Our customers are glazing contractors who set heavy panes from unmade ground, where a crane can't stand or is too dear to keep waiting. We need a walk-behind, battery-driven vacuum glass lifter for them, 60 machines a year.

1. Lift 780 kg close in, and 270 kg with 1.9 m clear between the pane and the front of the chassis.
2. Hold the middle of an upright pane at any height from 1.0 to 3.5 m.
3. Pick up a pane that lies flat. Lean an upright one back 30 degrees, turn it 90 degrees each way in its own plane, angle it 15 degrees to either side, and move it 80 mm sideways for the final fit.
4. On level ground, stand a 125% test load without tipping, and refuse an overload. Give sideways support on uneven ground.
5. Hold twice the rated load on clean, dry glass. No single failed pump or hose may drop the pane, and it must be possible to set it down without power.
6. Stay within 3.2 m in length, ready to work, and 1.2 m over the wheels, for our trackway. Weigh under 1,600 kg, for the trailer.
7. Drive at 4 km/h, climb a firm 10% ramp unladen, and turn on the spot.
8. Work an 8-hour day on one charge, and charge from a 16 A blue site socket.
9. Live outdoors: electrical units to IP65.
10. This is a middle-priced product. Cost matters, but after safety and ease of repair.

The maker is a general machinery builder with machining, fabrication, sheet work, assembly and coating in house. Foundries, forges, moulders, platers and the usual hydraulic and electrical suppliers are within reach.

# The design

**Balance comes first**

With the boom drawn in, the cup faces stand 735 mm ahead of the front axle; run out, 2,415 mm. Close in, the pane tips with 780 × 0.735 = 573 kg·m. At full reach it tips with 270 × 2.415 = 652 kg·m, so the long reach governs.

Legs reaching forward would resist that, but they'd stand where the stillage and the wall are. I use counterweight instead: 22 steel plates of about 20 kg, roughly 1.5 m behind the axle, worth some 640 kg·m. I estimate 854 kg·m for the whole machine with the boom level and out, so it tips at 854 / 2.415 = 354 kg. The test load is 338 kg. Without the plates it would tip at about 90 kg. Two cast blocks would do the same work, but they need a pattern, and each would weigh over 200 kg. A plate has a hand slot.

**A boom that fits the length**

The brief's 1.9 m needs about 1.4 m of extension. In one stage, with 555 mm of overlap, the outer tube would be some 1.94 m long instead of 1.41, and the machine about 3.4 m. So there are three sections and two strokes of 840 mm.

The sections are S355 tubes of 120 x 160, 100 x 140 and 80 x 120, all with 5 mm walls. At the outer tube's mouth, 270 kg gives 270 × 9.81 × 2.45 = 6.5 kNm, or 75 MPa on the middle tube's 87,000 mm³. The boom and head's own weight takes that to an estimated 110 MPa. Cold-formed tube varies, so the sections run on acetal pads made in graded thicknesses, with shims. The mouth pads are changed from outside; the rear ones need the sections drawn out.

A 70/40 cylinder lifts the boom. At 200 bar it gives 77 kN, on a lever of 489 mm with the boom level and 307 mm at 56 degrees: 37.6 and 23.7 kNm. The worst demand is 780 kg close in with the boom level: 7.65 kN × 2.10 m = 16 kNm, and about 4 more for boom and head. The 5 l/min pump raises it at 2.5 degrees a second.

The telescope cylinders are 60/40 and 50/40, held to a push of 24.5 kN. Drawing in, they have 31 and 14 kN, where I estimate that dry, dusty pads ask 14 and 9.5. The sliding faces must be kept greased.

**Moving the pane**

The pane hangs 345 mm ahead of the tilt pin and asks 2.6 kNm, about 2.8 with the yoke. A 70/30 cylinder works the head through levers and links, because a cylinder straight on the head couldn't cover 128 degrees with a useful lever. It's rated at 7.3 kNm upright and 2.9 fully forward, where a centred pane needs at most 2. With the head right back, the links' lever is only some 52 mm and they carry about 55 kN with the pane centred. Their eyes have 2 × 15 × 28 = 840 mm², so 65 MPa. Their 34 mm bow governs: 55 kN × 34 mm / 14,580 mm³ = 128 MPa, plus 34 of direct stress, is 162 against a yield of 355.

For rotation I weighed a slewing ring with a worm drive against a helical actuator. The actuator brings its own moment bearings, seals and holding valve in one bought unit. It's rated at 1,300 Nm, so a full pane's centre must lie within 1,300 / 7,650 = 170 mm of the axis.

A small cylinder behind the crossbar slews the yoke 20 degrees each way. With the pane turned on its side this takes 7.65 × 0.18 = 1.4 kNm; at the short end of its lever the cylinder still peaks at 2.4.

A cross slide on the head would cost its own weight in payload at full reach. I shift the chassis on its front axle instead, 100 mm along two chromed 40 mm bars, with the rear wheels turned across.

Four 400 mm and two 300 mm cups hold the glass. Each of two circuits has its own pump and chamber, and feeds two large cups and a small one, set diagonally. At 0.6 bar and a friction of 0.5, one circuit holds 0.312 m² × 60 kPa × 0.5 = 9.4 kN, against 7.65. Both hold 2.4 times the load. Cup holders lock into spot drillings, so none hangs on friction alone.

**Wheels and legs**

A 2 kW transaxle drives the front wheels. Its 460 Nm gives 2.14 kN at the tyres. A 10% ramp with 5% rolling drag asks 1,440 × 9.81 × 0.15 = 2.12 kN, and the peak torque is nearly double. The rear pair steers 90 degrees each way by tiller.

The rear track is only 300 mm, so sideways support comes from two swing-out legs. In the worst case their feet carry everything, about 10.9 kN each. I size for just over 1.5 times that: 16.7 kN × 470 mm on a solid 40 x 60 bar (24,000 mm³) is 327 MPa, against a yield of 345. A bar 50 deep would reach 470. The side wall beside the leg is S355 as well: in S235 I'd expect it to yield locally near 15 kN a foot, short of those 16.7, and at the higher yield it carries 15 × 355 / 235 = 22.7.

**What sixty a year allows**

Sixty machines don't pay for casting or forging tools. Structural pieces are laser-cut plate, folded sheet and sawn tube, welded in jigs. Welding pulls, so pin holes, bearing seats and bolting faces are finished afterwards. Loaded parts are S355, covers and counterweights S235. Pins that bushes turn on are 42CrMo4, ground and hard chromed. Moulds are justified only for the EPDM cup pads, 360 a year in two sizes, cured onto turned aluminium discs.

Cylinders, actuator, transaxle, wheels, batteries, pumps and most electrics are bought. The boom's oil hoses rise inside the mast and loop round the pivot, and those for the nose go on through a drag chain. Tilt, rotation and slew have service loops.

A limiter reads lift pressure, boom length and angle, and stops an overload. Each oil cylinder has a load-holding valve. Without power, a hand pump, push pins on the valves and a lowering screw set the pane down.

Assembly starts with the welded chassis: front axle on its bars, steering, legs, equipment bay, batteries, counterweights. The boom is nested on a bench and pinned on, then head, yoke and cups, then hoses. For service the deck lid lifts off with every hose in place, and the charger drops out below.

**Check against the brief**

- 780 and 270 kg: met by calculation; 2.2 m clear at full reach.
- Pane height: met, 0.84 to 4.0 m. Above 2.6 m the boom has to run out, and the limiter then allows less than 780 kg. How much at 3.5 m I still have to work out; how heavy are the buyer's panes up there?
- Pane movements: met, except for a pane flat on the ground. The cups face straight down only with the boom 4 to 13 degrees below level, so close in, where it reaches back over the battery lid, the pane must lie 0.73 to 0.89 m up, and no lower than 0.24 m at full reach. Will the buyer's flat panes lie on trestles? Reaching the ground would take a boom that dips 17 degrees at full reach; close in it would take 34, and the battery box is in the way. Lean is 42 degrees with the boom level, and falls to 30 with the pane's middle at 1.06 m close in; rotation 90 for a full pane within 170 mm of centre, slew 20, shift 100 mm. With the yoke folded flat under the boom, slewing upward can bring the crossbar against it. The controller must lock the slew while the head is folded that far, and fold it only with the yoke straight, which takes a switch on the slew. From what angle on, and where the switch and its lead go, I still have to work out.
- 125% load: not yet shown on level ground. 354 against 338 kg, or 348 with the legs swung out, is only 3 to 5% on an estimated balance. One more plate a side, on longer rods, would raise the tipping load by 24 kg; the ramp would then ask 2.18 kN, so the motor's short-time rating must be confirmed. To be tested. On slopes the limiter allows less.
- Sideways support: the legs' strength is met by calculation, 16.7 kN a foot against 10.9 in the worst case; to be tested. On soil it falls short: a 50 mm foot presses with 10.9 kN / 1,963 mm² = 5.6 MPa, and reaches only some 30 mm below the wheels. It needs a spreader plate and a longer spindle. The feet must also come up for the side shift, so another support is needed during the final fit.
- Twice the load, one circuit lost, lowering without power: met on paper, to be tested.
- Length 2.88 m and 1.005 m over the tyres: met. The crossbar is 1.5 m wide, so gates need care.
- Mass: about 1,440 kg by my tally of pieces, under 1,600; to be weighed.
- Drive: 4.9 km/h, met; the ramp, at the limit of the rated torque with 5% drag assumed, to be tested. Turning on the spot: missed. With the rear wheels fully across, the differential gives both front wheels the same push and can't turn the machine; at 75 degrees it drives round a point 0.42 m from the axle's middle, inside its own width. Is that enough for the buyer, or is a motor for each front wheel worth its price?
- Eight hours: missed by the sum. 6.4 kWh at a mean 700 W lasts 9.2 hours, but lifting stops with a fifth of the charge left, after 7.4. The day takes 0.7 × 8 / 0.8 = 7.0 kWh, so the four batteries must hold 146 Ah each at the ten-hour rate, not 134, and may need a bigger box, but not a taller one, which would take height from the flat panes. The 700 W is to be tested. The 16 A inlet is met.
- IP65: met by the charger, traction controller, junction box, panel case and mains inlet, which is IP66/67 with a locking cap, as the usual IP44 would fall short; motors, pumps, valve coils, radio, tiller head and the instruments in the panel's front are still to be confirmed.
- Price: not costed.

**Still open**

The model that follows has none of these changes yet.

- Holding up its release: slew lock, batteries, counterweights, the legs' feet, support during the side shift.
- Waiting for the buyer's answer: flat panes, turning on the spot, the load at 3.5 m.
- Still to be done: the tests, weighing, confirmations and costing named above.

design.py (build123d, millimetres) builds the pieces and their assembly, and ends with product, the parts list, where each made piece names the folder of its shop programs. Its other words: bodies: what moves as one, the first standing still; joins: how the copies of a body hold; joints: a tree, each at 0 in the pose drawn; stops: copies that meet at the end of a range; loops: pins that close a linkage; rolls: how it runs on the floor; springs: their two ends; cables: drawn only; order: each copy with the way it comes from, and how far; show: about six seconds of the product at work; along: threaded on before the wire is fixed; carries: the load of its use; yearly: how many are made in a year; spec: the ratings, loads, sizes and flows of such a product; drives: what moves each axis; tools: tool points with their payload; tolerances: datums, sizes and fits that matter, by piece. Part 1 of 6:

FILE: design.py
"""Walk-behind glazing robot for rough ground, 780 kg class: six vacuum cups on a three-section boom.

The origin lies on the floor under the front axle, on the centre plane of the chassis. The cups look toward -y.
Boom pieces are drawn in (u, w): forward of the boom pivot and above it. Head pieces are drawn about the tilt pin.
"""
import functools
import math
from collections import namedtuple

from build123d import *
from build123d.topology.shape_core import SkipClean


def sin(a):
    return math.sin(math.radians(a))


def cos(a):
    return math.cos(math.radians(a))


def tan(a):
    return math.tan(math.radians(a))


def polar(r, a):
    return r * cos(a), r * sin(a)


# ---------------------------------------------------------------- sizes

# Wheels
WHEEL_R, WHEELBASE = 215, 1580
FRONT_TYRE_W, FRONT_TRACK = 235, 770
REAR_TYRE_W, REAR_TRACK = 196, 300
RIM_R, RIM_DISC, SPIGOT_D = 103, 6, 90
WHEEL_PCD, WHEEL_BOLTS, HUB_FLANGE_D, HUB_FLANGE_T = 118, 5, 146, 14
FRONT_SEAT, REAR_SEAT = 380, 172  # the faces that the rims are bolted to

# Chassis
TUB_HALF, TUB_FRONT, TUB_KNEE, TUB_TAIL, TUB_TOP, TUB_T = 290, 235, 1030, 1170, 275, 5
FLOOR_Z, FLOOR_TOP = 131, 136
FRONT_WALL_T = 8
DECK_HALF, DECK_TOP, DECK_T = 287, 497, 3
SPINE_H, SPINE_WALL, FRAME_HALF, FRAME_WALL = 180, 6, 50, 8
SPINE_TOP = FLOOR_TOP + SPINE_H
PIVOT_Y, PIVOT_Z, MAST_LEAN, MAST_DEPTH, MAST_OVER = 1365, 1180, 12, 150, 42
PIVOT_BOSS_D = 64
MAST_HOSE_HOLES, MAST_HOSE_D = (-770, -350), 60  # front and back, along the mast
CHAMBER_W, CHAMBER_DEPTH, CHAMBER_FOOT, CHAMBER_TOP, CHAMBER_PORT = 60, 140, -470, -215, -305
CHAMBER_DRAIN = CHAMBER_FOOT + 9
DUCT_FOOT, DUCT_H, DUCT_W, DUCT_DEPTH, DUCT_T, DUCT_R = -460, 190, 78, 60, 6, 10
NECK_BOTTOM, NECK_TOP, NECK_END, NECK_T = 507, 673, 1795, 15  # heavy plate, as far behind the front axle as the frame goes
DECK_POSTS = (570, 1000)
WALL_HOLES, WALL_HOLE_D = ((-170, 325), (74, 330)), 40  # motor cables, shift hoses
DECK_LID_T, DECK_SEAM, DECK_CORNER, HOSE_SLOT = 2, 1060, (-160, 622), (56, 30)
HOSE_SLOTS = [(x, 1095) for x in (-100, 100)]
LIFT_FOOT = (1150, 735)  # the lift cylinder's lower pin

# Counterweights
WEIGHT_T, WEIGHT_COUNT, WEIGHT_INNER = 15, 11, 71
WEIGHT_FRONT, WEIGHT_REAR, WEIGHT_TOP, WEIGHT_ARCH = 1180, 1812, 693, 452
WEIGHT_RODS, WEIGHT_ROD_Z, WEIGHT_ROD_D = (1398, 1687), 592, 30
WEIGHT_OUTER = WEIGHT_INNER + WEIGHT_COUNT * WEIGHT_T
WEIGHT_SPACER_T, WEIGHT_ROD_SHORT, WEIGHT_SCREW = 3, 3, (12, 35)

# Battery box
BOX_HALF, BOX_FRONT, BOX_REAR, BOX_BOTTOM, BOX_TOP, BOX_T = 357, 190, 540, 365, 695, 2.5
BOX_Y = (BOX_FRONT + BOX_REAR) / 2
BOX_SCREWS = [(x, y) for x in (-259, 259) for y in (268, 510)]
BATTERY, BATTERY_PITCH, MAT_T = (175, 340, 275), 176, 6
TERMINAL_Y, TERMINAL_H, TERMINAL_CAP_D = 135, 10, 28
BATTERY_TOP = BOX_BOTTOM + BOX_T + MAT_T + BATTERY[2]
LID_T, LID_SKIRT, LID_RIM, LID_KNOB_Z = 1.5, 24, 28, 682
# The box breathes through 50 cm2 of slots behind the front guard, and as much between its notched rim and the lid's skirt
VENT_SLOT, VENT_Z, VENT_XS, RIM_NOTCH, RIM_LAND, LID_GAP = (72, 16), 400, range(-164, 165, 82), 8, 30, 3.5
TAB, TAB_T, BATTERY_BAR_T, BAR_SOCKET = 50, 8, 12, (8.5, 4)
BOX_CABLE_X, BOX_CABLE_Z, GROMMET_D = (-264, -195), 658, 18
DECK_GLANDS, GLAND_M, GLAND_THREAD = ((BOX_CABLE_X[0], 590), (BOX_CABLE_X[1], 590), (-229, 600)), 20, 9  # battery plus, battery minus, mains
INLET, INLET_LEAN, INLET_PAD_T, INLET_SCREWS = (-324, 610), 30, 8, [(x, 40) for x in (-17, 17)]

# Front axle carrier and side shift
SHIFT, SHIFT_STROKE = 30, 100  # the carrier stands this far off centre
CARRIER_HALF, CARRIER_T, AXLE_TUBE_D, AXLE_FLANGE_T = 240, 10, 70, 15
AXLE_BOLTS = [(y, z) for y in (-56, 56) for z in (-40, 40)]
BAR_Y, BAR_HEIGHTS, BAR_D, BAR_SEAT, GUIDE_D, GUIDE_L = 142, (185, 465), 40, 40.1, 60, 340
WIPER = (50, 7)  # its seat in each end of a guide tube
CHEEK_INNER, CHEEK_T = 38, 12  # in line with the spine's webs
SHIFT_Y, SHIFT_Z, SHIFT_FOOT = 188, 262, -142
EAR_REACH, EAR_T, EAR_GAP = 47, 8, 26  # the shift cylinder's lugs
GUARD_W, GUARD_FRONT, GUARD_BOTTOM, GUARD_TOP, GUARD_REAR, GUARD_R, GUARD_T = 505, -218, 140, 592, 184, 190, 2
CROSS_BAR, CROSS_BAR_T, CROSS_BARS, GUARD_SCREW_X = 40, 10, (-186, 150), 180
MUDGUARD_W, MUDGUARD_LINE = 186, [(206, 338), (165, 392), (80, 451), (-70, 451), (-125, 421)]
MOTOR_AT, GEAR_CASE_X, SKID_SCREWS = (-55, 165), -100, (-30, 30)

# Steering
KING_HOUSING_D, KING_BOTTOM, KING_TOP, KING_STUB = 98, 484, 701, 35
Taper = namedtuple("Taper", "name bore od t cup_w cone_w seal thread nut_d nut_t nut_face key tabs_d thrust_t")  # a pair of bearings with its seal, lock nut, tab washer and thrust washer
HUB_SET = Taper("Hub", 35, 72, 18.25, 15, 17, 45, 30, 45, 7, 38, 5, 49, 4)  # 30207, KM6 and MB6
KING_SET = Taper("Kingpin", 50, 80, 20, 15.5, 20, 60, 45, 65, 10, 56, 6, 69, 0)  # 32010 X, KM9 and MB9
TAB_WASHER_T, KEYWAY_DEPTH, KEYWAY_PAST, THRUST_D = 1.25, 2.5, 1, 52
V_RING_H, V_RING_PRESSED, DUST_COVER_D, DUST_COVER_T = 9, 1.2, 118, 3
CUP_TIGHT, CONE_PLAY, BEARING_SET_IN, SEAL_T = 0.04, 0.02, 11, 8  # the cups are pressed in; the cones slide on, so that the nut can set their play
CROWN_Z, CROWN_T, STEER_STOP, STOP_D = 462, 15, 64, 16
FORK_INNER, FORK_T, FORK_TAIL = 11, 10, 230
FOOT_GUARD_HALF, FOOT_GUARD_Z, FOOT_GUARD_H, FOOT_GUARD_SCREW = 262, 165, 50, 36
HUB_INNER, HUB_L = 101, 114
TILLER_INNER, TILLER_T, BLOCK_Z, BLOCK_H, TILLER_BOLT_Z = 30, 8, 706, 80, 750
TILLER_TOP, HANDLE_Z, HANDLE_Y = 1056, 1006, 385
HANDLE_T, HANDLE_HOLE = 6, 20
HANDLE_SCREWS = [(x, y) for x in (-16, 16) for y in (-28, 28)]
TILLER_STAYS = ((120, 775), (215, 985))
CRADLE_Y, CRADLE_DEPTH, CRADLE_W, CRADLE_T = 270, 130, 214, 3

# Support legs
LEG_AT, LEG_LEAN, LEG_SWING = (355, 430, 250), 12, 100
LEG_W, LEG_H, LEG_TAIL, LEG_L, SPINDLE_AT = 40, 60, 25, 700, 600
LEG_EDGE_R, LEG_CHEEK_T, LEG_EYE_R = 2, 15, 35  # sector and washer are the leg's cheeks, and carry its moment to the pin
SECTOR_L, SECTOR_W = 120, 60
LEG_PLAY, LEG_PIN_PLAY, LEG_STOP_SUNK = 1, 0.25, 10
LEG_LUG_GAP, LEG_LUG_T, LEG_PAD_T = LEG_H + 2 * (LEG_CHEEK_T + LEG_PLAY), 15, 10
LEG_FRAME_T, LEG_FRAME_Y, LEG_FRAME_TOP = 20, 440, 342  # in line with the legs when they are out
LATCH_R, LATCH_ANGLE, LATCH_TRAVEL, LEG_STOP_R = 52, 30, 8, 45
ROLLER_D, ROLLER_W, ROLLER_GAP = 95, 60, 3
SPINDLE_FOOT, SPINDLE_KNOB, SPINDLE_NUT_L = -110, 84, 72

# Boom: width, height, rear end, front end
Section = namedtuple("Section", "w h rear front")
OUTER, MIDDLE, INNER = Section(120, 160, -80, 1330), Section(100, 140, -65, 1440), Section(80, 120, 0, 1490)
BOOM_W, BOOM_WALL, STROKE = 170, 5, 840
# Cold-formed tube leaves 6.4 to 13.5 across a pair of pads, so pads, plugs and pucks are made in sizes that stand 3 to 6 off their wall, and are chosen for 0.4 to 0.8 of play.
# The tubes are ordered with the seam along the middle of a narrow face, and lie with it down, where the pucks inside run on each side of it. The sliding faces are greased
PAD_T, SHIM_T = 4, 0.6  # a second shim takes up wear
PAD_STAND = PAD_T + SHIM_T
WIDE_PAD_W, PAD_L, PAD_R, POCKET_PLAY = 78, 80, 6, 0.2  # the two that carry the load reach out to the tubes' corners
REAR_PAD_L, REAR_PAD_SPIGOTS = 140, (-35, 35)
PUCK_D, PUCK_SPIGOT, SPIGOT_L, PUCK_SET_IN = 56, 20, 5, 72
SEAM_PUCK_D, SEAM_PUCK_SPIGOT, SEAM_PUCK_X = 24, 12, 21
PLUG_D, PLUG_SET_IN, COVER, COVER_T, COVER_SCREWS = 50, 52, 64, 6, [(u, x) for u in (-24, 24) for x in (-24, 24)]
DOUBLER_T, DOUBLER_LAP = 15, 14
COLLAR_T, COLLAR_RIM, COLLAR_TOP = 12, 13, 11
COLLAR_CHIN = {OUTER: 38, MIDDLE: 26}  # with the head right down, the slew cylinder swings under the middle one
COLLAR_ROOM, COLLAR_CORNER = 1.6, 7  # the largest tube, with the sharpest corners, passes
PAD_KEEPER_T, PAD_KEEPER_EDGE = 10, 13
PAD_KEEPER_SCREWS = {section: [(x, PAD_KEEPER_EDGE - chin) for x in (-25, 25)] for section, chin in COLLAR_CHIN.items()}
BOOM_CHEEK_T, KEEPER_SCREW, KEEPER_T = 12, 48, 8
PIVOT_FLAT, PIVOT_FLAT_L = 15, KEEPER_T + 0.2
LIFT_EYE, LIFT_LUG_INNER, LIFT_LUG_T = (910, 25), 22, 12
TELE_W, TELE_ROD_U, TELE_BASE_U = 300, 360, 1395
INNER_ROD_U, INNER_BASE_U = -35, 1464  # the second stage's cylinder
LUG_INNER, LUG_T, TELE_LUG_INNER, TELE_LUG_T = 30, 10, 38, 12
NOSE_INNER, NOSE_T, BULKHEAD_T = 80, 12, 25
TRAY_W, TRAY_T, TRAY_OUTER, TRAY_END = 135, 2.5, 214, 1230
CHAIN_X, CHAIN_W, CHAIN_H, CHAIN_R, CHAIN_LOOP, CHAIN_PITCH, CHAIN_LINKS = 168, 80, 36, 108, 215, 56, 16
CHAIN_END = CHAIN_LOOP + CHAIN_LINKS * CHAIN_PITCH
CHAIN_SCREWS = [(CHAIN_X + x, CHAIN_END + 30) for x in (-22, 22)]
VALVE_U, VALVE_SCREWS = 10, (-38, 38)
BUNDLE_X, BUNDLE_D, HOSE_BRACKET_U = 92, 44, 30
SENSOR_AT, SENSOR_SCREWS, SENSOR_WIRE, EYELET_U = (320, 145), (-47, 47), -20, 1535  # the load limiter's length and angle sensor
PANEL_X, PANEL_W, PANEL_BACK, PANEL_SIZE = -202, 15, 30, (152, 200, 88)
PANEL_SCREWS = [(x, w) for x in (-150, -205) for w in (45, 95)]
FASCIA_W, FASCIA_SCREWS = 26, [(x, y) for x in (-66, 66) for y in (-64, 64)]
SWITCH_HOLES, METER_AT, STOP_AT, ALARM_AT = ((-32, 44), (32, 44)), (0, 2), (40, -40), (-40, -40)
BOARD_PLUGS = {"pump 1": (-20, -31), "pump 2": (14, -31), "supply": (44, -31), "switch 1": (-32, 31), "switch 2": (32, 31), "meter": (0, 31), "alarm": (46, 31), "valve 1": (33, -1), "valve 2": (50, -1)}
BOARD_SIZE, BOARD_SCREWS = (120, 80), [(x, y) for x in (-55, 55) for y in (-35, 35)]

# Head
TILT_AT = (1755, 178)
TILT_FOOT, LEVER_AT = (965, 420), (1565, 268)
LEVER_L, LINK_L, HORN_R, HORN_ANGLE = 168, 252, 130, 90
TILT_BOSS_D, SMALL_BOSS_D, LINK_INNER = 56, 44, 14
LINK_T, NOSE_EYE_R, HORN_EYE_R, HORN_EYE_SET = 15, 36, 32, 4  # the horn's eye is set up and back from its pin
ROLL_DROP, ACTUATOR_D, ACTUATOR_REAR, ACTUATOR_FRONT = 118, 130, -55, 112
SADDLE_TOP, SADDLE_T = -38, 14
TILT_SENSOR_AT, TILT_SENSOR_SCREWS = (0, 62), (-21, 21)  # on the left horn
SADDLE_BOLTS = [(x, u) for x in (-55, 55) for u in (-42, 38)]
FLANGE_D, FLANGE_T, FLANGE_BOLTS = 160, 14, [polar(62, a) for a in (0, 45, 135, 180, 225, 315)]
PILOT_D, DOWEL, FLANGE_DOWEL, SADDLE_DOWELS = 25, (10, 30), polar(62, 90), (-42, 38)  # they locate the actuator and carry its torque
DOWEL_OVER, DOWEL_SEAT = 0.01, 9.97  # the pins are m6, and pressed into holes from an undersize reamer
SLEW_Y, SLEW_GAP, SLEW_LUG_T = -555, 124, 12
SLEW_BUSH, SLEW_FLANGE = (30, 34, 26), (42, 2)  # the upper flange carries the yoke
SLEW_BOSS_L = SLEW_GAP - 2 * SLEW_FLANGE[1] - 0.5
SLEW_ROD_AT, SLEW_FOOT_X, WEB_INNER, WEB_T, YOKE_EAR_T, YOKE_EAR_REACH = (95, -466), 316, 15, 15, 10, 30
WEB_EYE_R, WEB_THROAT_AT, WEB_THROAT_D = 19, (68, -500), 40

# Yoke
YOKE_Y, YOKE_Z = -620, PIVOT_Z + TILT_AT[1] - ROLL_DROP
CROSSBAR, CROSSBAR_L, UPRIGHT, CENTRE_REACH, SIDE_REACH = 60, 1490, 50, 595, 495
SLIDER, SLIDER_L, SLIDER_KNOB, HOLDER, HOLDER_L = 70, 120, 44, 60, 80
SIDE_UPRIGHTS = (-372, 404)  # as set by hand
# The knobs' thrust points sit in spot drillings on the bars' rear corners, so that no cup hangs on friction
SPOT_D, SPOT_RIM, SIDE_SPOTS, CENTRE_SPOTS = 8, 0.6, range(82, 420, 55), range(162, 500, 55)
CROSSBAR_SPOTS = [x + SLIDER_KNOB + math.copysign(40 * k, x) for x in SIDE_UPRIGHTS for k in range(7)]
MARK = (3, 0.2)  # a dot on the bar's back lies at the sleeve's edge when the knob is over a spot
STEM_D, STEM_OFFSET, GUIDE_BARREL_D, STEM_SHOULDER, CUP_TRAVEL = 20, 46, 32, 28, 20
LARGE_CUP, SMALL_CUP, CUP_H, CUP_PORT = 400, 300, 37, 78
CUP_LIP = {LARGE_CUP: 53, SMALL_CUP: 41}
DISC_BOSS, DISC_T, SPRING_D, SPRING_WIRE = 15, 10, 31, 3
CUP_BACK = HOLDER / 2 + CUP_TRAVEL + STEM_SHOULDER  # from the bars' plane to the disc's boss
CUP_FACE_Y = YOKE_Y - CUP_BACK - CUP_H
# upright, height over the crossbar, side of the stem, bearing of the vacuum port; as set by hand
CUPS = [(SIDE_UPRIGHTS[0], SIDE_SPOTS[4], -1, -86), (SIDE_UPRIGHTS[1], SIDE_SPOTS[4], 1, 207), (SIDE_UPRIGHTS[0], -SIDE_SPOTS[1], -1, 147), (SIDE_UPRIGHTS[1], -SIDE_SPOTS[1], 1, 27),
        (0, CENTRE_SPOTS[1], 1, 182), (0, -CENTRE_SPOTS[1], 1, 78)]
END_SCREW = 24
MANIFOLD_X, MANIFOLD_SCREWS = (-215, -140), (-22, 22)

# Equipment bay
PACK_AT, PACK_BOLTS, PUMP_AXIS_Z, PUMP_MOTOR_SCREWS = (152, 620), (-41, 41), 95, ((-53, 53), (53, 53))
CHARGER_AT, CONTROLLER_AT, JUNCTION_AT = (-160, 343), (-165, 645), (-165, 885)
BOX_FEET = [(x, y) for x in (-55, 55) for y in (-1, 1)]
CHARGER_SIZE, CONTROLLER_SIZE, JUNCTION_SIZE = (140, 150, 90), (150, 160, 62), (180, 190, 110)
HATCH_T, HATCH_SCREWS, EARTH_AT = 5, [(x, y) for x in (-86, 86) for y in (-70, 70)], (-130, 530)
POST_L, SHELF_POSTS = DECK_TOP - SPINE_TOP, ((-270, 620), (-270, 975), (-125, 757.5))
SHELF_T, VALVE_BLOCK_Y, VALVE_FEET = 5, 790, [(x, y) for x in (-22, 22) for y in (-165, 165)]
PUMPS, RECEIVER_AT, SHELF_FEET = ((-190, 665), (-190, 815)), (-190, 935), (-48, 48)
MAIN_SWITCH, DECK_BOLT, KEY_EYE = (575, 350), (520, 330), (32, 0, 25)

# Pins: diameter and grip
PIVOT_PIN, TILT_PIN, LIFT_PIN, SLEW_PIN = (40, 144), (35, 184), (30, 68), (30, 148)
LINK_PIN, TELESCOPE_PIN, NOSE_PIN, EAR_PIN, WEB_PIN, LEG_PIN = (25, 80), (25, 100), (25, 184), (20, 42), (20, 60), (30, LEG_LUG_GAP + 2 * LEG_LUG_T)
PIN_PLAY, END_PLAY, WELD_GAP = 0.04, 0.8, 0.4
JOURNAL_PLAY, CHROME_UM = 0.07, 20
PIN_HEAD, PIN_FLAT, PIN_STOP = 5, 1, (8, 20)  # the flat lies this far outside the shank
CAPTIVE_BAND, CAPTIVE_TIGHT, CAPTIVE_PROUD = 8, 0.06, 2
NOSE_HOSE_HOLE, NOSE_HOSE_D = (1533, 206), 30
PIN_SCREW = {20: (8, 16), 25: (10, 20), 30: (12, 25), 35: (12, 25), 40: (12, 25)}
BIG_WASHER = {8: (9, 28, 3), 10: (11, 34, 3), 12: (13.5, 44, 4), 16: (17.5, 56, 5)}  # ISO 7094
PITCH = {3: 0.5, 4: 0.7, 5: 0.8, 6: 1, 8: 1.25, 10: 1.5, 12: 1.75, 16: 2}
EDGE_BREAK = 0.3  # the programs break the cut edges that a hand meets by this much; they are drawn square
G18, G18_PITCH, G14, G14_PITCH = 9.73, 0.907, 13.16, 1.337  # pipe threads G1/8 and G1/4


def mast_y(z, behind=0):
    """Where a line along the mast, this far behind its axis, passes the height z."""
    return PIVOT_Y - (PIVOT_Z - z) * tan(MAST_LEAN) + behind / cos(MAST_LEAN)


def knee():
    """The pin that joins the tilt cylinder, levers and links."""
    c, e = Vector(LEVER_AT), Vector(HORN_AT)
    span, way = (e - c).length, (e - c).normalized()
    along = (LEVER_L**2 - LINK_L**2 + span**2) / (2 * span)
    d = c + way * along + Vector(-way.Y, way.X) * math.sqrt(LEVER_L**2 - along**2)
    return d.X, d.Y


HORN = polar(HORN_R, HORN_ANGLE)
HORN_AT = (TILT_AT[0] + HORN[0], TILT_AT[1] + HORN[1])
KNEE_AT = knee()

# Oil cylinders; valve: where along the barrel the load-holding valve sits; turn: how far round the barrel the ports are turned
Ram = namedtuple("Ram", "bore rod tube closed stroke pin eye neck base_w rod_w valve turn", defaults=(0,))
LIFT_RAM = Ram(70, 40, 82, 722, 525, 30, 30, 46, 42, 42, 130)
TELE_RAM = Ram(60, 40, 70, TELE_BASE_U - TELE_ROD_U, STROKE, 25, 24, 29, 74, 74, 900, 90)
INNER_RAM = Ram(50, 40, 60, INNER_BASE_U - INNER_ROD_U, STROKE, 25, 22, 29, 68, 74, None)
TILT_RAM = Ram(70, 30, 82, 470, 275, 25, 22, 29, 158, 2 * (LINK_INNER - 1), 90)
SLEW_RAM = Ram(50, 25, 58, 203, 83, 20, 17, 22, 38, 29, 85, 90)
SHIFT_RAM = Ram(40, 25, 50, 275, SHIFT_STROKE, 20, 20, 24, 25, 25, None)
ROD_FLATS = 31  # the flats on the tilt cylinder's rod end this far from its pin


# ---------------------------------------------------------------- drawing helpers

UP, DOWN, LEFT, RIGHT, FORE, AFT = (0, 0, 1), (0, 0, -1), (1, 0, 0), (-1, 0, 0), (0, -1, 0), (0, 1, 0)
ON_BASE = (Align.CENTER, Align.CENTER, Align.MIN)
FROM_TOP = (Align.CENTER, Align.CENTER, Align.MAX)
ORIGIN = (0, 0, 0)


def eye(x, y, r):
    """A corner of an outline that is an arc about (x, y)."""
    return x, y, r, "eye"


def outline(*corners):
    """A face through its corners: (x, y) is sharp, (x, y, r) rounded, (x, y, -c) chamfered, eye(...) an arc about a centre."""
    if sum(a[0] * b[1] - a[1] * b[0] for a, b in zip(corners, corners[1:] + corners[:1])) < 0:
        corners = corners[::-1]
    runs = []
    for a, b in zip(corners, corners[1:] + corners[:1]):
        ra, rb = (c[2] if len(c) == 4 else 0 for c in (a, b))
        way = Vector(b[:2]) - Vector(a[:2])
        lean, way = (ra - rb) / way.length, way.normalized()
        out = Vector(way.Y, -way.X) * math.sqrt(1 - lean**2) + way * lean
        runs.append([Vector(a[:2]) + out * ra, Vector(b[:2]) + out * rb, Vector(-out.Y, out.X)])
    turns = []
    for k, c in enumerate(corners):
        before, after = runs[k - 1], runs[k]
        if len(c) == 3:
            back = -c[2] if c[2] < 0 else c[2] * tan(before[2].get_angle(after[2]) / 2)
            before[1], after[0] = before[1] - before[2] * back, after[0] + after[2] * back
        turns.append(None if len(c) == 2 else Edge.make_line(before[1], after[0]) if c[2] < 0 else Edge.make_tangent_arc(before[1], before[2], after[0]))
    edges = [e for turn, (a, b, _) in zip(turns, runs) for e in (turn, Edge.make_line(a, b) if (b - a).length > 1e-5 else None) if e is not None]
    return Face(Wire(edges))


def both_sides(*corners):
    """The corners of one half, and their mirror images about x = 0."""
    return (*corners, *((-c[0], *c[1:]) for c in corners[::-1]))


def rectangle(x0, x1, y0, y1, r=0):
    return tuple((x, y, r) if r else (x, y) for x, y in ((x0, y0), (x1, y0), (x1, y1), (x0, y1)))


def oval(x, y, length, width):
    return rectangle(x - length / 2, x + length / 2, y - width / 2, y + width / 2, min(length, width) / 2)


def folded(points, t, r):
    """The section of a bent strip: the sheet lies to the left of the points, with inside radius r."""
    near, far = [], []
    for k, p in enumerate(points):
        ways = [(Vector(b[:2]) - Vector(a[:2])).normalized() for a, b in zip(points, points[1:])][max(k - 1, 0):k + 1]
        left = [Vector(-w.Y, w.X) for w in ways]
        q = Vector(p[:2]) + (left[0] + left[-1]) * (t / (1 + left[0].dot(left[-1])))
        inside = p[2] if len(p) == 3 else r
        radii = [(), ()] if len(ways) == 1 else [(inside + t,), (inside,)] if ways[0].cross(ways[1]).Z > 0 else [(inside,), (inside + t,)]
        near.append((*p[:2], *radii[0]))
        far.append((q.X, q.Y, *radii[1]))
    return outline(*near, *far[::-1])


def at(point, axis=UP, across=None):
    """A place whose z lies along axis."""
    return Location(Plane(origin=point, z_dir=axis, x_dir=across or (LEFT if abs(Vector(axis).normalized().X) < 1e-6 else Vector(axis).cross(Vector(AFT if abs(Vector(axis).normalized().Z) > 0.99 else UP)))))


def rod(d, start, way, length):
    """A cylinder: a boss where it is added, a hole where it is taken away."""
    return Solid.make_cylinder(d / 2, length, Plane(origin=start, z_dir=way))


def block(x0, x1, y0, y1, z0, z1, r=0):
    return Solid.extrude(outline(*rectangle(x0, x1, y0, y1, r)).moved(Pos(0, 0, z0)), (0, 0, z1 - z0))


def spun(*profile):
    """The solid that a profile (r, z) sweeps about z."""
    return Solid.revolve(Plane.XZ * outline(*profile), 360, Axis.Z)


def tapped(m, depth, start, way):
    """A blind thread, with the tap drill's hole three pitches deeper."""
    core, bottom = (m - PITCH[m]) / 2, depth + 3 * PITCH[m]
    return spun((0, 0), (m / 2, 0), (m / 2, depth), (core, depth), (core, bottom), (0, bottom + core / tan(59))).moved(at(start, way))


def drilled(d, depth, start, out):
    """A blind hole that ends in the drill's point."""
    return spun((0, -depth - d / 2 / tan(59)), (d / 2, -depth), (d / 2, 1), (0, 1)).moved(at(start, out, UP))


def cut(*solids):
    add(list(solids), mode=Mode.SUBTRACT)


def plate(t, corners, holes=(), windows=()):
    """A flat piece on z = 0, with round holes (x, y, d) and windows."""
    with BuildPart() as piece:
        with BuildSketch():
            add(outline(*corners))
            for x, y, d in holes:
                with Locations((x, y)):
                    Circle(d / 2, mode=Mode.SUBTRACT)
            for window in windows:
                add(outline(*window), mode=Mode.SUBTRACT)
        extrude(amount=t)
    return piece.part


def disc(t, d, holes):
    with BuildPart() as piece:
        with BuildSketch():
            Circle(d / 2)
            for x, y, hole in holes:
                with Locations((x, y)):
                    Circle(hole / 2, mode=Mode.SUBTRACT)
        extrude(amount=t)
    return piece.part


def hollow_bar(w, h, wall, z0, z1, holes=()):
    """Cold-formed rectangular tube along z."""
    with BuildPart() as piece:
        with BuildSketch(Plane.XY.offset(z0)):
            RectangleRounded(w, h, 2 * wall)
            RectangleRounded(w - 2 * wall, h - 2 * wall, wall, mode=Mode.SUBTRACT)
        extrude(amount=z1 - z0)
        if holes:
            cut(*holes)
    return piece.part


def turned(*profile, holes=()):
    with BuildPart() as piece:
        with BuildSketch(Plane.XZ):
            add(outline(*profile))
        revolve(axis=Axis.Z)
        if holes:
            cut(*holes)
    return piece.part


def sleeve(d, bore, length, edge=0.8):
    return turned((bore / 2, 0, -edge), (d / 2, 0, -edge), (d / 2, length, -edge), (bore / 2, length, -edge))


def bent(points, t, r, z0, z1, cuts=()):
    """A strip that is bent about lines along z."""
    with BuildPart() as piece:
        with BuildSketch(Plane.XY.offset(z0)):
            add(folded(points, t, r))
        extrude(amount=z1 - z0)
        if cuts:
            cut(*cuts)
    return piece.part


def unit(*solids, less=()):
    """The outside of a bought part."""
    with BuildPart() as piece:
        add(list(solids))
        if less:
            cut(*less)
    return piece.part


def studded(base, studs):
    """Many small blocks on one body, joined in one go."""
    with SkipClean():
        return base.fuse(*studs)


# ---------------------------------------------------------------- chassis

FRAME_OUTER = FRAME_HALF + NECK_T
TAPER = math.degrees(math.atan2(TUB_TAIL - TUB_KNEE, TUB_HALF - FRAME_OUTER))
WALL_REAR = TUB_FRONT + FRONT_WALL_T


def tub_line(half, t):
    """The outer face of a side wall: straight back, then in toward the mast."""
    knee_y = TUB_KNEE - (TUB_HALF - half) * tan((90 - TAPER) / 2)
    end = FRAME_OUTER + t * sin(TAPER)
    return [(half, WALL_REAR), (half, knee_y), (end, knee_y + (half - end) * tan(TAPER))]


def feet(centre, size):
    """Screws of a box with a flange at each end."""
    return [(centre[0] + x, centre[1] + side * (size[1] / 2 + 10)) for x, side in BOX_FEET]


FLOOR_SCREWS = feet(CONTROLLER_AT, CONTROLLER_SIZE) + feet(JUNCTION_AT, JUNCTION_SIZE) + [(CHARGER_AT[0] - y, CHARGER_AT[1] + x) for x, y in HATCH_SCREWS] + [EARTH_AT]
SHELF_SCREWS = [(x, y + dy) for x, y in (*PUMPS, RECEIVER_AT) for dy in SHELF_FEET]


def make_floor_plate():
    corners = both_sides((TUB_HALF, TUB_FRONT), (TUB_HALF, TUB_KNEE, 12), (FRAME_OUTER + 6, TUB_TAIL - 3), (FRAME_OUTER + 6, mast_y(FLOOR_TOP, 85), 10))
    drains = [(x, y, 12) for x, front in ((-268, 475), (268, 290)) for y in (front, 1005)] + [(0, mast_y(FLOOR_TOP), 12)]
    slots = [oval(0, y, 70, 240) for y in (400, 670, 940)]  # under the spine, welded all round
    hatch = rectangle(*(c + s * (size / 2 + room) for c, size, room in zip(CHARGER_AT, (CHARGER_SIZE[1], CHARGER_SIZE[0]), (24, 4)) for s in (-1, 1)), 10)
    return plate(FLOOR_TOP - FLOOR_Z, corners, [(x, y, 5) for x, y in FLOOR_SCREWS] + [(PACK_AT[0] + x, PACK_AT[1], 11) for x in PACK_BOLTS] + drains, [hatch, *slots])


def make_tub_side():
    half = (TUB_TOP - FLOOR_TOP) / 2
    return bent(tub_line(TUB_HALF, TUB_T), TUB_T, 10, -half, half)


def deck_side(holes):
    under_box = block(DECK_HALF - 10, DECK_HALF + 10, 0, BOX_REAR + 2, BOX_BOTTOM - TUB_TOP, DECK_TOP)
    notch = block(DECK_HALF - 10, DECK_HALF + 10, LEG_FRAME_Y - LEG_FRAME_T / 2 - 8, LEG_FRAME_Y + LEG_FRAME_T / 2 + 8, 0, LEG_FRAME_TOP + 1 - TUB_TOP)
    return bent(tub_line(DECK_HALF, DECK_T), DECK_T, 10, 0, DECK_TOP - TUB_TOP, [under_box, notch, *(rod(d, (DECK_HALF + 1, y, z - TUB_TOP), RIGHT, 6) for y, z, d in holes)])


def make_left_deck_side():
    return deck_side([(*DECK_BOLT, 5.5)])


def make_right_deck_side():
    y, z = MAIN_SWITCH
    with BuildPart() as side:
        add(mirror(deck_side([(y, z, 44), (y, z - 34, 5.5), (y, z + 34, 5.5)]), Plane.YZ, mode=Mode.PRIVATE))
    return side.part


def make_front_wall():
    """Its ears are the lashing eyes."""
    corners = both_sides((TUB_HALF, FLOOR_TOP), (TUB_HALF, 225, 20), eye(385, 328, 32), (TUB_HALF, 345, 10), (TUB_HALF, BOX_BOTTOM))
    return plate(FRONT_WALL_T, corners, [(x, 328, 30) for x in (-385, 385)] + [(x, z, WALL_HOLE_D) for x, z in WALL_HOLES])


def make_spine():
    length = mast_y(FLOOR_TOP + SPINE_H / 2, -MAST_DEPTH / 2) - WALL_REAR
    holes = [rod(6, (x, SPINE_H / 2, WALL_REAR - VALVE_BLOCK_Y - y), FORE, SPINE_WALL + 1) for x, y in VALVE_FEET]
    with BuildPart() as spine:
        add(hollow_bar(2 * FRAME_HALF, SPINE_H, SPINE_WALL, -length - 30, 0, holes))
        split(bisect_by=Plane((0, 0, -length), z_dir=(0, sin(MAST_LEAN), cos(MAST_LEAN))), keep=Keep.TOP)
    return spine.part


MAST_L = (PIVOT_Z - FLOOR_TOP) / cos(MAST_LEAN)


def make_mast():
    holes = [rod(PIVOT_BOSS_D + 0.2, (-60, 0, 0), LEFT, 120), rod(MAST_HOSE_D, (0, -60, MAST_HOSE_HOLES[0]), FORE, 20), rod(MAST_HOSE_D, (0, 60, MAST_HOSE_HOLES[1]), AFT, 20)]
    with BuildPart() as mast:
        add(hollow_bar(2 * FRAME_HALF, MAST_DEPTH, FRAME_WALL, -MAST_L - 30, MAST_OVER, holes))
        split(bisect_by=Plane((0, 0, -MAST_L), z_dir=(0, -sin(MAST_LEAN), cos(MAST_LEAN))), keep=Keep.TOP)
    return mast.part


def make_mast_cap():
    return plate(6, rectangle(-46, 46, -71, 71, 12))


def make_pivot_boss():
    return sleeve(PIVOT_BOSS_D, 44, OUTER.w - 2)


def make_frame_plate():
    """Ties spine, mast and neck together."""
    corners = [(900, FLOOR_TOP), (mast_y(FLOOR_TOP, 55), FLOOR_TOP), (mast_y(430, 55), 430, 60), (1340, NECK_BOTTOM), (NECK_END, NECK_BOTTOM), (NECK_END, NECK_TOP),
               (mast_y(NECK_TOP, -55), NECK_TOP), (mast_y(450, -55), 450, 60), (980, SPINE_TOP - 20, 60), (900, SPINE_TOP - 20, 20)]
    return plate(NECK_T, corners, [(y, WEIGHT_ROD_Z, WEIGHT_ROD_D + 0.3) for y in WEIGHT_RODS] + [(1480, WEIGHT_ROD_Z, 80)])


def neck_plate(holes):
    return plate(NECK_T, rectangle(-FRAME_OUTER, FRAME_OUTER, 1340 - WHEELBASE, NECK_END - WHEELBASE, 4), [(0, 0, KING_HOUSING_D + 0.2), *holes])


def make_neck_top():
    return neck_plate([])


def make_neck_bottom():
    return neck_plate([(0, -STEER_STOP, STOP_D + 0.2)])


def bearing_housing(taper, length, outside):
    """The profile of a tube with a seat for a taper bearing at each end."""
    seat, bore, depth = (taper.od - CUP_TIGHT) / 2, (taper.od - 10) / 2, BEARING_SET_IN + taper.t
    return (*outside, (seat, length, -1), (seat, length - depth), (bore, length - depth), (bore, depth), (seat, depth), (seat, 0, -1))


def make_kingpin_housing():
    length = KING_TOP - KING_BOTTOM
    return turned(*bearing_housing(KING_SET, length, [(KING_HOUSING_D / 2, 0, -1), (KING_HOUSING_D / 2, length, -1)]))


def make_stop_pin():
    return turned((0, 0), (STOP_D / 2, 0, -1), (STOP_D / 2, 36, -1), (0, 36))


def make_rear_lug():
    return plate(10, [(-52, 504, 12), (52, 504, 12), (52, 690, 60), eye(0, 722, 38), (-52, 690, 60)], [(0, 724, 36)])


def make_weight_rod():
    """Shorter than the stack, so that its screws clamp the plates. It is welded inside the neck only."""
    half = WEIGHT_OUTER - WEIGHT_ROD_SHORT
    return turned((0, -half), (WEIGHT_ROD_D / 2, -half, -1), (WEIGHT_ROD_D / 2, half, -1), (0, half), holes=[tapped(*WEIGHT_SCREW, (0, 0, s * half), (0, 0, -s)) for s in (-1, 1)])


def make_weight_spacer():
    """Up to four go on each rod: as many as leave it 1 to 4 short of the stack, whatever the plates' thickness."""
    return disc(WEIGHT_SPACER_T, 64, [(0, 0, WEIGHT_ROD_D + 1)])


def make_counterweight():
    """20 kg, with a slot to carry it by. Its lower edge clears the steered wheels by 9."""
    corners = [(WEIGHT_FRONT, WEIGHT_TOP, 12), (WEIGHT_FRONT, 298, 12), (1278, 302, 12), (1318, 412, 70), (1385, WEIGHT_ARCH, 70), (1772, WEIGHT_ARCH, 25), (1800, 426, 6), (WEIGHT_REAR, 426, 6), (WEIGHT_REAR, WEIGHT_TOP, 12)]
    return plate(WEIGHT_T, corners, [(y, WEIGHT_ROD_Z, WEIGHT_ROD_D + 1) for y in WEIGHT_RODS], [rectangle(1425, 1565, 638, 668, 15)])


def make_vacuum_chamber():
    ports = [rod(G18, (0, -CHAMBER_DEPTH, z), AFT, 2 * CHAMBER_DEPTH) for z in (CHAMBER_PORT, CHAMBER_DRAIN)]
    with BuildPart() as chamber:
        add(hollow_bar(CHAMBER_W, CHAMBER_DEPTH, 4, CHAMBER_FOOT, CHAMBER_TOP + CHAMBER_W, ports))
        split(bisect_by=Plane((0, 0, CHAMBER_TOP), z_dir=(1, 0, 1)), keep=Keep.BOTTOM)
    return chamber.part


def make_chamber_floor():
    return plate(4, rectangle(-28, 28, -68, 68, 6))


def make_chamber_roof():
    return plate(4, rectangle(-40, 40, -68, 68, 7))


def make_hose_duct():
    """Welded along both legs, it carries the mast's tension past the hose hole."""
    half = DUCT_W / 2
    return bent([(half, 0), (half, DUCT_DEPTH), (-half, DUCT_DEPTH), (-half, 0)], DUCT_T, DUCT_R, 0, DUCT_H)


LIFT_STAND_OFF = (mast_y(LIFT_FOOT[1], -MAST_DEPTH / 2) - LIFT_FOOT[0]) * cos(MAST_LEAN)


def make_mast_lug():
    return plate(LIFT_LUG_T, [(LIFT_STAND_OFF, -90), (LIFT_STAND_OFF, 32), eye(0, 0, 32)], [(0, 0, LIFT_PIN[0])])


def make_guide_cheek():
    """Carries the guide tubes of the side shift."""
    low, high = BAR_HEIGHTS
    corners = [(TUB_FRONT, low - 40), (TUB_FRONT, BOX_BOTTOM - 2), (BOX_FRONT - 3, BOX_BOTTOM - 2, 3), eye(BAR_Y, high, 40), eye(BAR_Y, low, 40)]
    return plate(CHEEK_T, corners, [(BAR_Y, z, GUIDE_D + 0.3) for z in BAR_HEIGHTS], [rectangle(SHIFT_Y - 40, SHIFT_Y + 30, SHIFT_Z - 28, SHIFT_Z + 28, 10)])


def make_guide_tube():
    half, wiper = GUIDE_L / 2, GUIDE_L / 2 - WIPER[1]
    end = [(GUIDE_D / 2, half, -1), (WIPER[0] / 2, half, -0.8), (WIPER[0] / 2, wiper), (22, wiper, -0.8), (22, wiper - 40), (21, wiper - 40)]
    return turned(*end, *((c[0], -c[1], *c[2:]) for c in end[::-1]))


def make_cylinder_ear():
    return plate(EAR_T, [(-22, EAR_REACH), (22, EAR_REACH), eye(0, 0, 20)], [(0, 0, EAR_PIN[0])])


def make_box_tab():
    return plate(TAB_T, rectangle(-TAB / 2, TAB / 2, -TAB / 2, TAB / 2, 4), [(0, 0, 8)])


def make_deck_post():
    return turned((0, 0), (10, 0, -1), (10, POST_L, -1), (0, POST_L), holes=[tapped(8, 18, (0, 0, POST_L), DOWN)])


def deck_half(y):
    return TUB_HALF - (y - TUB_KNEE) / tan(TAPER)


def make_deck_lid():
    """Lifts off with every hose and cable in place."""
    front, rear, (x, y) = BOX_REAR + 3, DECK_SEAM - 1, DECK_CORNER
    corners = [(TUB_HALF, front, 4), (TUB_HALF, TUB_KNEE, 14), (deck_half(rear), rear), (-deck_half(rear), rear), (-TUB_HALF, TUB_KNEE, 14), (-TUB_HALF, y + 1, 4), (x + 1, y + 1, 5), (x + 1, front, 4)]
    return plate(DECK_LID_T, corners, [(0, y, 9) for y in DECK_POSTS])


def make_deck_tail():
    notch, inner = mast_y(DECK_TOP, -MAST_DEPTH / 2) - 3, FRAME_OUTER + 4
    corners = both_sides((deck_half(DECK_SEAM), DECK_SEAM), (inner, TUB_KNEE + (TUB_HALF - inner) * tan(TAPER)), (inner, notch, 4))
    return plate(DECK_LID_T, corners, windows=[oval(*centre, *HOSE_SLOT) for centre in HOSE_SLOTS])


def make_deck_corner():
    x, y = DECK_CORNER
    return plate(DECK_LID_T, [(-TUB_HALF, BOX_REAR), (x, BOX_REAR), (x, y, 4), (-TUB_HALF, y, 4)], [(*centre, GLAND_M + 0.5) for centre in DECK_GLANDS])


def make_pump_shelf():
    """Comes out on three screws, to get at the fuses and the controller."""
    return plate(SHELF_T, rectangle(-280, -112, 605, 995, 10), [(x, y, 9) for x, y in SHELF_POSTS] + [(x, y, 5) for x, y in SHELF_SCREWS])


def make_charger_hatch():
    """The charger comes out downward on it."""
    return plate(HATCH_T, rectangle(-95, 95, -115, 115, 10), [(x, y, 5.5) for x, y in HATCH_SCREWS] + [(x, y, 5) for x, y in feet((0, 0), CHARGER_SIZE)])


def make_leg_frame():
    """Takes the support legs' moment from the side walls to the spine."""
    tub, post = TUB_HALF - TUB_T, 244
    return plate(LEG_FRAME_T, both_sides((post, SPINE_TOP, 15), (post, FLOOR_TOP), (tub, FLOOR_TOP), (tub, TUB_TOP + 1), (TUB_HALF, TUB_TOP + 1), (TUB_HALF, LEG_FRAME_TOP)))


# ---------------------------------------------------------------- battery box


BOX_INNER, CLIP_NOTCH = BOX_HALF - BOX_T, 1.5
BAR_SCREW_X = BOX_INNER - TAB / 2


def rim_notch(start, end):
    """The corners of a notch in the box's rim, between two lands."""
    inward = math.copysign(RIM_LAND, end - start)
    return (start + inward, BOX_TOP), (start + inward, BOX_TOP - RIM_NOTCH, 3), (end - inward, BOX_TOP - RIM_NOTCH, 3), (end - inward, BOX_TOP)

def make_battery_box():
    """The front wall and the floor."""
    wall = Plane((BOX_FRONT, 0, 0), x_dir=UP, z_dir=RIGHT)
    vents = [*(oval(x, VENT_Z, *VENT_SLOT) for x in VENT_XS), *(rim_notch(0, s * BOX_INNER) for s in (-1, 1))]
    cuts = [Solid.extrude(wall * outline(*vent), (BOX_T, 0, 0)) for vent in vents] + [rod(9, (y, BOX_BOTTOM - 1, x), AFT, 5) for x, y in BOX_SCREWS]
    return bent([(BOX_FRONT, BOX_TOP), (BOX_FRONT, BOX_BOTTOM), (BOX_REAR - BOX_T, BOX_BOTTOM)], BOX_T, BOX_T, -BOX_INNER, BOX_INNER, cuts)


def make_box_back():
    """The middle notch takes the lid knob's clip nut."""
    corners = both_sides((BOX_INNER, BOX_BOTTOM), (BOX_INNER, BOX_TOP), *rim_notch(BOX_INNER, 0), (9, BOX_TOP), (9, BOX_TOP - CLIP_NOTCH))
    return plate(BOX_T, corners, [(0, LID_KNOB_Z, 7), *((x, BOX_CABLE_Z, GROMMET_D) for x in BOX_CABLE_X)])


def make_box_end():
    return plate(BOX_T, [(BOX_FRONT, BOX_TOP), (BOX_FRONT, BOX_BOTTOM, 5), (BOX_REAR, BOX_BOTTOM), (BOX_REAR, BOX_TOP), *rim_notch(BOX_REAR, BOX_FRONT)])


def make_inlet_pad():
    return plate(INLET_PAD_T, rectangle(-27, 27, -48, 48, 6), [(x, y, 5) for x, y in INLET_SCREWS])


def make_battery_mat():
    return plate(MAT_T, rectangle(-352, 352, BOX_FRONT + 7, BOX_REAR - 7, 6), [(x, y, 24) for x, y in BOX_SCREWS])


BAR_SOCKETS = [(*BAR_SOCKET, Vector(0, BATTERY_BAR_T / 2, s * BAR_SCREW_X), Vector(AFT)) for s in (-1, 1)]


def make_battery_bar():
    with BuildPart() as bar:
        Box(40, BATTERY_BAR_T, 2 * BOX_INNER - 9)
        cut(*(drilled(*socket) for socket in BAR_SOCKETS))
    return bar.part


def tray(half_x, half_y, height, holes=()):
    """A sheet with four edges folded up, open at the corners."""
    inset = 2 * LID_T + 0.5
    with BuildPart() as piece:
        extrude(Plane.XZ * folded([(-half_x, height), (-half_x, 0), (half_x, 0), (half_x, height)], LID_T, LID_T), half_y - inset, both=True)
        extrude(Plane.YZ * folded([(-half_y, height), (-half_y, 0), (half_y, 0), (half_y, height)], LID_T, LID_T), half_x - inset, both=True)
        if holes:
            cut(*holes)
    return piece.part


LID_FRONT, LID_REAR = BOX_FRONT - LID_GAP - LID_T, BOX_REAR + 2 * LID_T
LID_HALF, LID_Y = (BOX_HALF + LID_GAP + LID_T, (LID_REAR - LID_FRONT) / 2), (LID_FRONT + LID_REAR) / 2


def make_box_lid():
    return tray(*LID_HALF, LID_SKIRT, [rod(6.6, (0, LID_HALF[1] + 1, BOX_TOP + LID_T - LID_KNOB_Z), FORE, 4)])


def make_lid_tray():
    return tray(BOX_HALF - 5, LID_HALF[1] - 6, LID_RIM)


# ---------------------------------------------------------------- front axle carrier

CARRIER_INNER = CARRIER_HALF - CARRIER_T
CROSS_BAR_Z = (GUARD_BOTTOM + GUARD_T + CROSS_BAR_T / 2, GUARD_TOP - GUARD_T - CROSS_BAR_T / 2)


def make_carrier_side():
    """The axle tube rises into its slot and bears on the slot's end."""
    bottom, inset, slot = GUARD_BOTTOM + 3, GUARD_T + 1, AXLE_TUBE_D / 2 + 0.3
    corners = [(GUARD_FRONT + inset, bottom, 6), (-slot, bottom, 4), (-slot, WHEEL_R + slot, slot), (slot, WHEEL_R + slot, slot), (slot, bottom, 4), (215, bottom, 20), (215, 300, 20), (GUARD_REAR, 345, 20),
               (GUARD_REAR, GUARD_TOP - inset, 6), (GUARD_FRONT + inset, GUARD_TOP - inset, GUARD_R - 1)]
    window = [(-170, 185, 12), (-95, 185, 12), (-95, 300, 20), (20, 300, 12), (20, 400, 12), (-110, 400, 60), (-170, 300, 60)]  # behind the wheel
    return plate(CARRIER_T, corners, [(y, WHEEL_R + z, 13) for y, z in AXLE_BOLTS] + [(BAR_Y, z, BAR_SEAT) for z in BAR_HEIGHTS], [window])


def make_carrier_bar():
    with BuildPart() as bar:
        Box(CROSS_BAR, CROSS_BAR_T, 2 * CARRIER_INNER)
        cut(*(rod(6, (0, CROSS_BAR_T / 2, s * GUARD_SCREW_X), FORE, CROSS_BAR_T) for s in (-1, 1)))
    return bar.part


def make_guide_bar():
    half, r = CARRIER_HALF - 0.3, (BAR_D - 0.05) / 2  # room for the chrome
    return turned((0, -half), (r, -half, -1.5), (r, half, -1.5), (0, half), holes=[tapped(16, 30, (0, 0, s * half), (0, 0, -s)) for s in (-1, 1)])


def make_front_guard():
    line = [(GUARD_REAR, GUARD_TOP), (GUARD_FRONT, GUARD_TOP, GUARD_R), (GUARD_FRONT, GUARD_BOTTOM), (GUARD_FRONT + 50, GUARD_BOTTOM)]
    holes = [rod(6.6, (y, z - 4, s * GUARD_SCREW_X), AFT, 8) for y, z in zip(CROSS_BARS, (GUARD_BOTTOM, GUARD_TOP)) for s in (-1, 1)]
    return bent(line, GUARD_T, GUARD_T, -GUARD_W / 2, GUARD_W / 2, holes)


def make_mudguard():
    half = MUDGUARD_W / 2
    with BuildPart() as mudguard:
        add(bent(MUDGUARD_LINE, 3, 3, -half, half))
        ends = mudguard.edges().filter_by(GeomType.LINE).filter_by(lambda e: abs(e.length - 3) < 0.01)
        fillet(ends, 16)
    return mudguard.part


def make_skid_plate():
    return bent([(-125, 140), (-95, 103), (95, 103)], 4, 4, -112, 112, [rod(9, (y, 100, 0), AFT, 10) for y in SKID_SCREWS])


# ---------------------------------------------------------------- steering


def thread_length(taper):
    """From the outer cone to the end of the lock nut's thread."""
    return math.ceil(taper.thrust_t + TAB_WASHER_T + taper.nut_t + 1.5)


def spindle_end(taper, shoulder, span):
    """The profile (r, z) from a shoulder over two bearing seats to the end of the lock nut's thread, of pitch 1.5."""
    seat, far, r = (taper.bore - CONE_PLAY) / 2, shoulder + span, taper.thread / 2
    return [(taper.seal / 2, shoulder, -1.5), (seat, shoulder), (seat, far - 1, -1), (r - 1.2, far - 1), (r - 1.2, far + 2), (r, far + 2), (r, far + thread_length(taper), -1.2)]


def keyway(taper, far):
    """For the washers' tongues: along the thread, on the side of +x."""
    slot = outline(*rectangle(-taper.key / 2, taper.key / 2, far - KEYWAY_PAST - taper.key / 2, far + thread_length(taper) + taper.key, taper.key / 2))
    return Solid.extrude(Plane.YZ.offset(taper.thread / 2 - KEYWAY_DEPTH) * slot, (10, 0, 0))


def tongued_ring(taper, d, t):
    """A washer whose tongue lies in the keyway."""
    with BuildPart() as ring:
        with BuildSketch():
            Circle(d / 2)
            Circle(taper.thread / 2 + 0.1, mode=Mode.SUBTRACT)
            with Locations((taper.thread / 2 - KEYWAY_DEPTH + 0.2, 0)):
                Rectangle(KEYWAY_DEPTH + 1, taper.key - 0.4, align=(Align.MIN, Align.CENTER))
        extrude(amount=t)
    return ring.part


KING_SPAN, HUB_SPAN = KING_TOP - KING_BOTTOM - 2 * BEARING_SET_IN, HUB_L - 2 * BEARING_SET_IN
KING_SHOULDER, HUB_SHOULDER = KING_BOTTOM + BEARING_SET_IN - CROWN_Z, HUB_INNER + BEARING_SET_IN


def make_kingpin():
    thread_end, top, foot, stub = KING_SHOULDER + KING_SPAN + thread_length(KING_SET), BLOCK_Z + BLOCK_H - 2 - CROWN_Z, KING_SET.bore / 2, (KING_STUB - PIN_PLAY) / 2
    return turned((0, 0), (foot, 0, -1), (foot, CROWN_T), (KING_SET.seal / 2, CROWN_T), *spindle_end(KING_SET, KING_SHOULDER, KING_SPAN), (stub, thread_end), (stub, top, -1), (0, top),
                  holes=[rod(10.2, (-KING_STUB, 0, TILLER_BOLT_Z - CROWN_Z), LEFT, 2 * KING_STUB), keyway(KING_SET, KING_SHOULDER + KING_SPAN)])


def make_rear_axle():
    far = HUB_SHOULDER + HUB_SPAN
    half = spindle_end(HUB_SET, HUB_SHOULDER, HUB_SPAN) + [(0, far + thread_length(HUB_SET))]
    return turned(*half, *((c[0], -c[1], *c[2:]) for c in half[::-1]), holes=[keyway(HUB_SET, far).moved(Rot(turn, 0, 0)) for turn in (0, 180)])


def make_hub_washer():
    """Gives the nut a seat on the cone, and keeps a creeping cone from turning it."""
    return tongued_ring(HUB_SET, THRUST_D, HUB_SET.thrust_t)


def make_fork_crown():
    """Its two shoulders meet the stop pin at full lock."""
    with BuildPart() as crown:
        with BuildSketch():
            Circle(69)
            with Locations((0, STOP_D / 2)):
                Rectangle(140, 80, align=(Align.CENTER, Align.MAX), mode=Mode.SUBTRACT)
            Circle(46)
            Circle(KING_SET.bore / 2 + 0.1, mode=Mode.SUBTRACT)
        extrude(amount=CROWN_T)
    return crown.part


def make_fork_plate():
    corners = [(-36, CROWN_Z), eye(0, WHEEL_R, 45), (FORK_TAIL, FOOT_GUARD_Z), (FORK_TAIL, FOOT_GUARD_Z + FOOT_GUARD_H), (58, 410, 40), (58, CROWN_Z)]
    return plate(FORK_T, corners, [(0, WHEEL_R, HUB_SET.seal + 0.2)], [[(50, 215, 12), (170, 215, 12), (50, 350, 12)]])


def make_fork_end():
    return plate(10, rectangle(-49, 49, 0, FOOT_GUARD_H, 4), [(s * FOOT_GUARD_SCREW, FOOT_GUARD_H / 2, 10) for s in (-1, 1)])


def make_foot_guard():
    half = FOOT_GUARD_HALF
    return bent([(half, -90), (half, 6), (-half, 6), (-half, -90)], 6, 8, 0, FOOT_GUARD_H, [rod(11, (s * FOOT_GUARD_SCREW, -1, FOOT_GUARD_H / 2), AFT, 8) for s in (-1, 1)])


WHEEL_HOLES = [polar(WHEEL_PCD / 2, 90 + k * 360 / WHEEL_BOLTS) for k in range(WHEEL_BOLTS)]


def make_rear_hub():
    seat, body = REAR_SEAT - HUB_INNER, SPIGOT_D / 2 - 0.1
    outside = [(body, 0, -1), (body, seat - HUB_FLANGE_T), (HUB_FLANGE_D / 2, seat - HUB_FLANGE_T, -1), (HUB_FLANGE_D / 2, seat, -1), (body, seat), (body, HUB_L, -1)]
    return turned(*bearing_housing(HUB_SET, HUB_L, outside), holes=[rod(12, (x, y, seat + 1), DOWN, HUB_FLANGE_T + 2) for x, y in WHEEL_HOLES])


def make_dust_cover():
    """Bedded on the kingpin in elastic sealant; the V-ring's lip runs under it."""
    return disc(DUST_COVER_T, DUST_COVER_D, [(0, 0, KING_STUB + 0.4)])
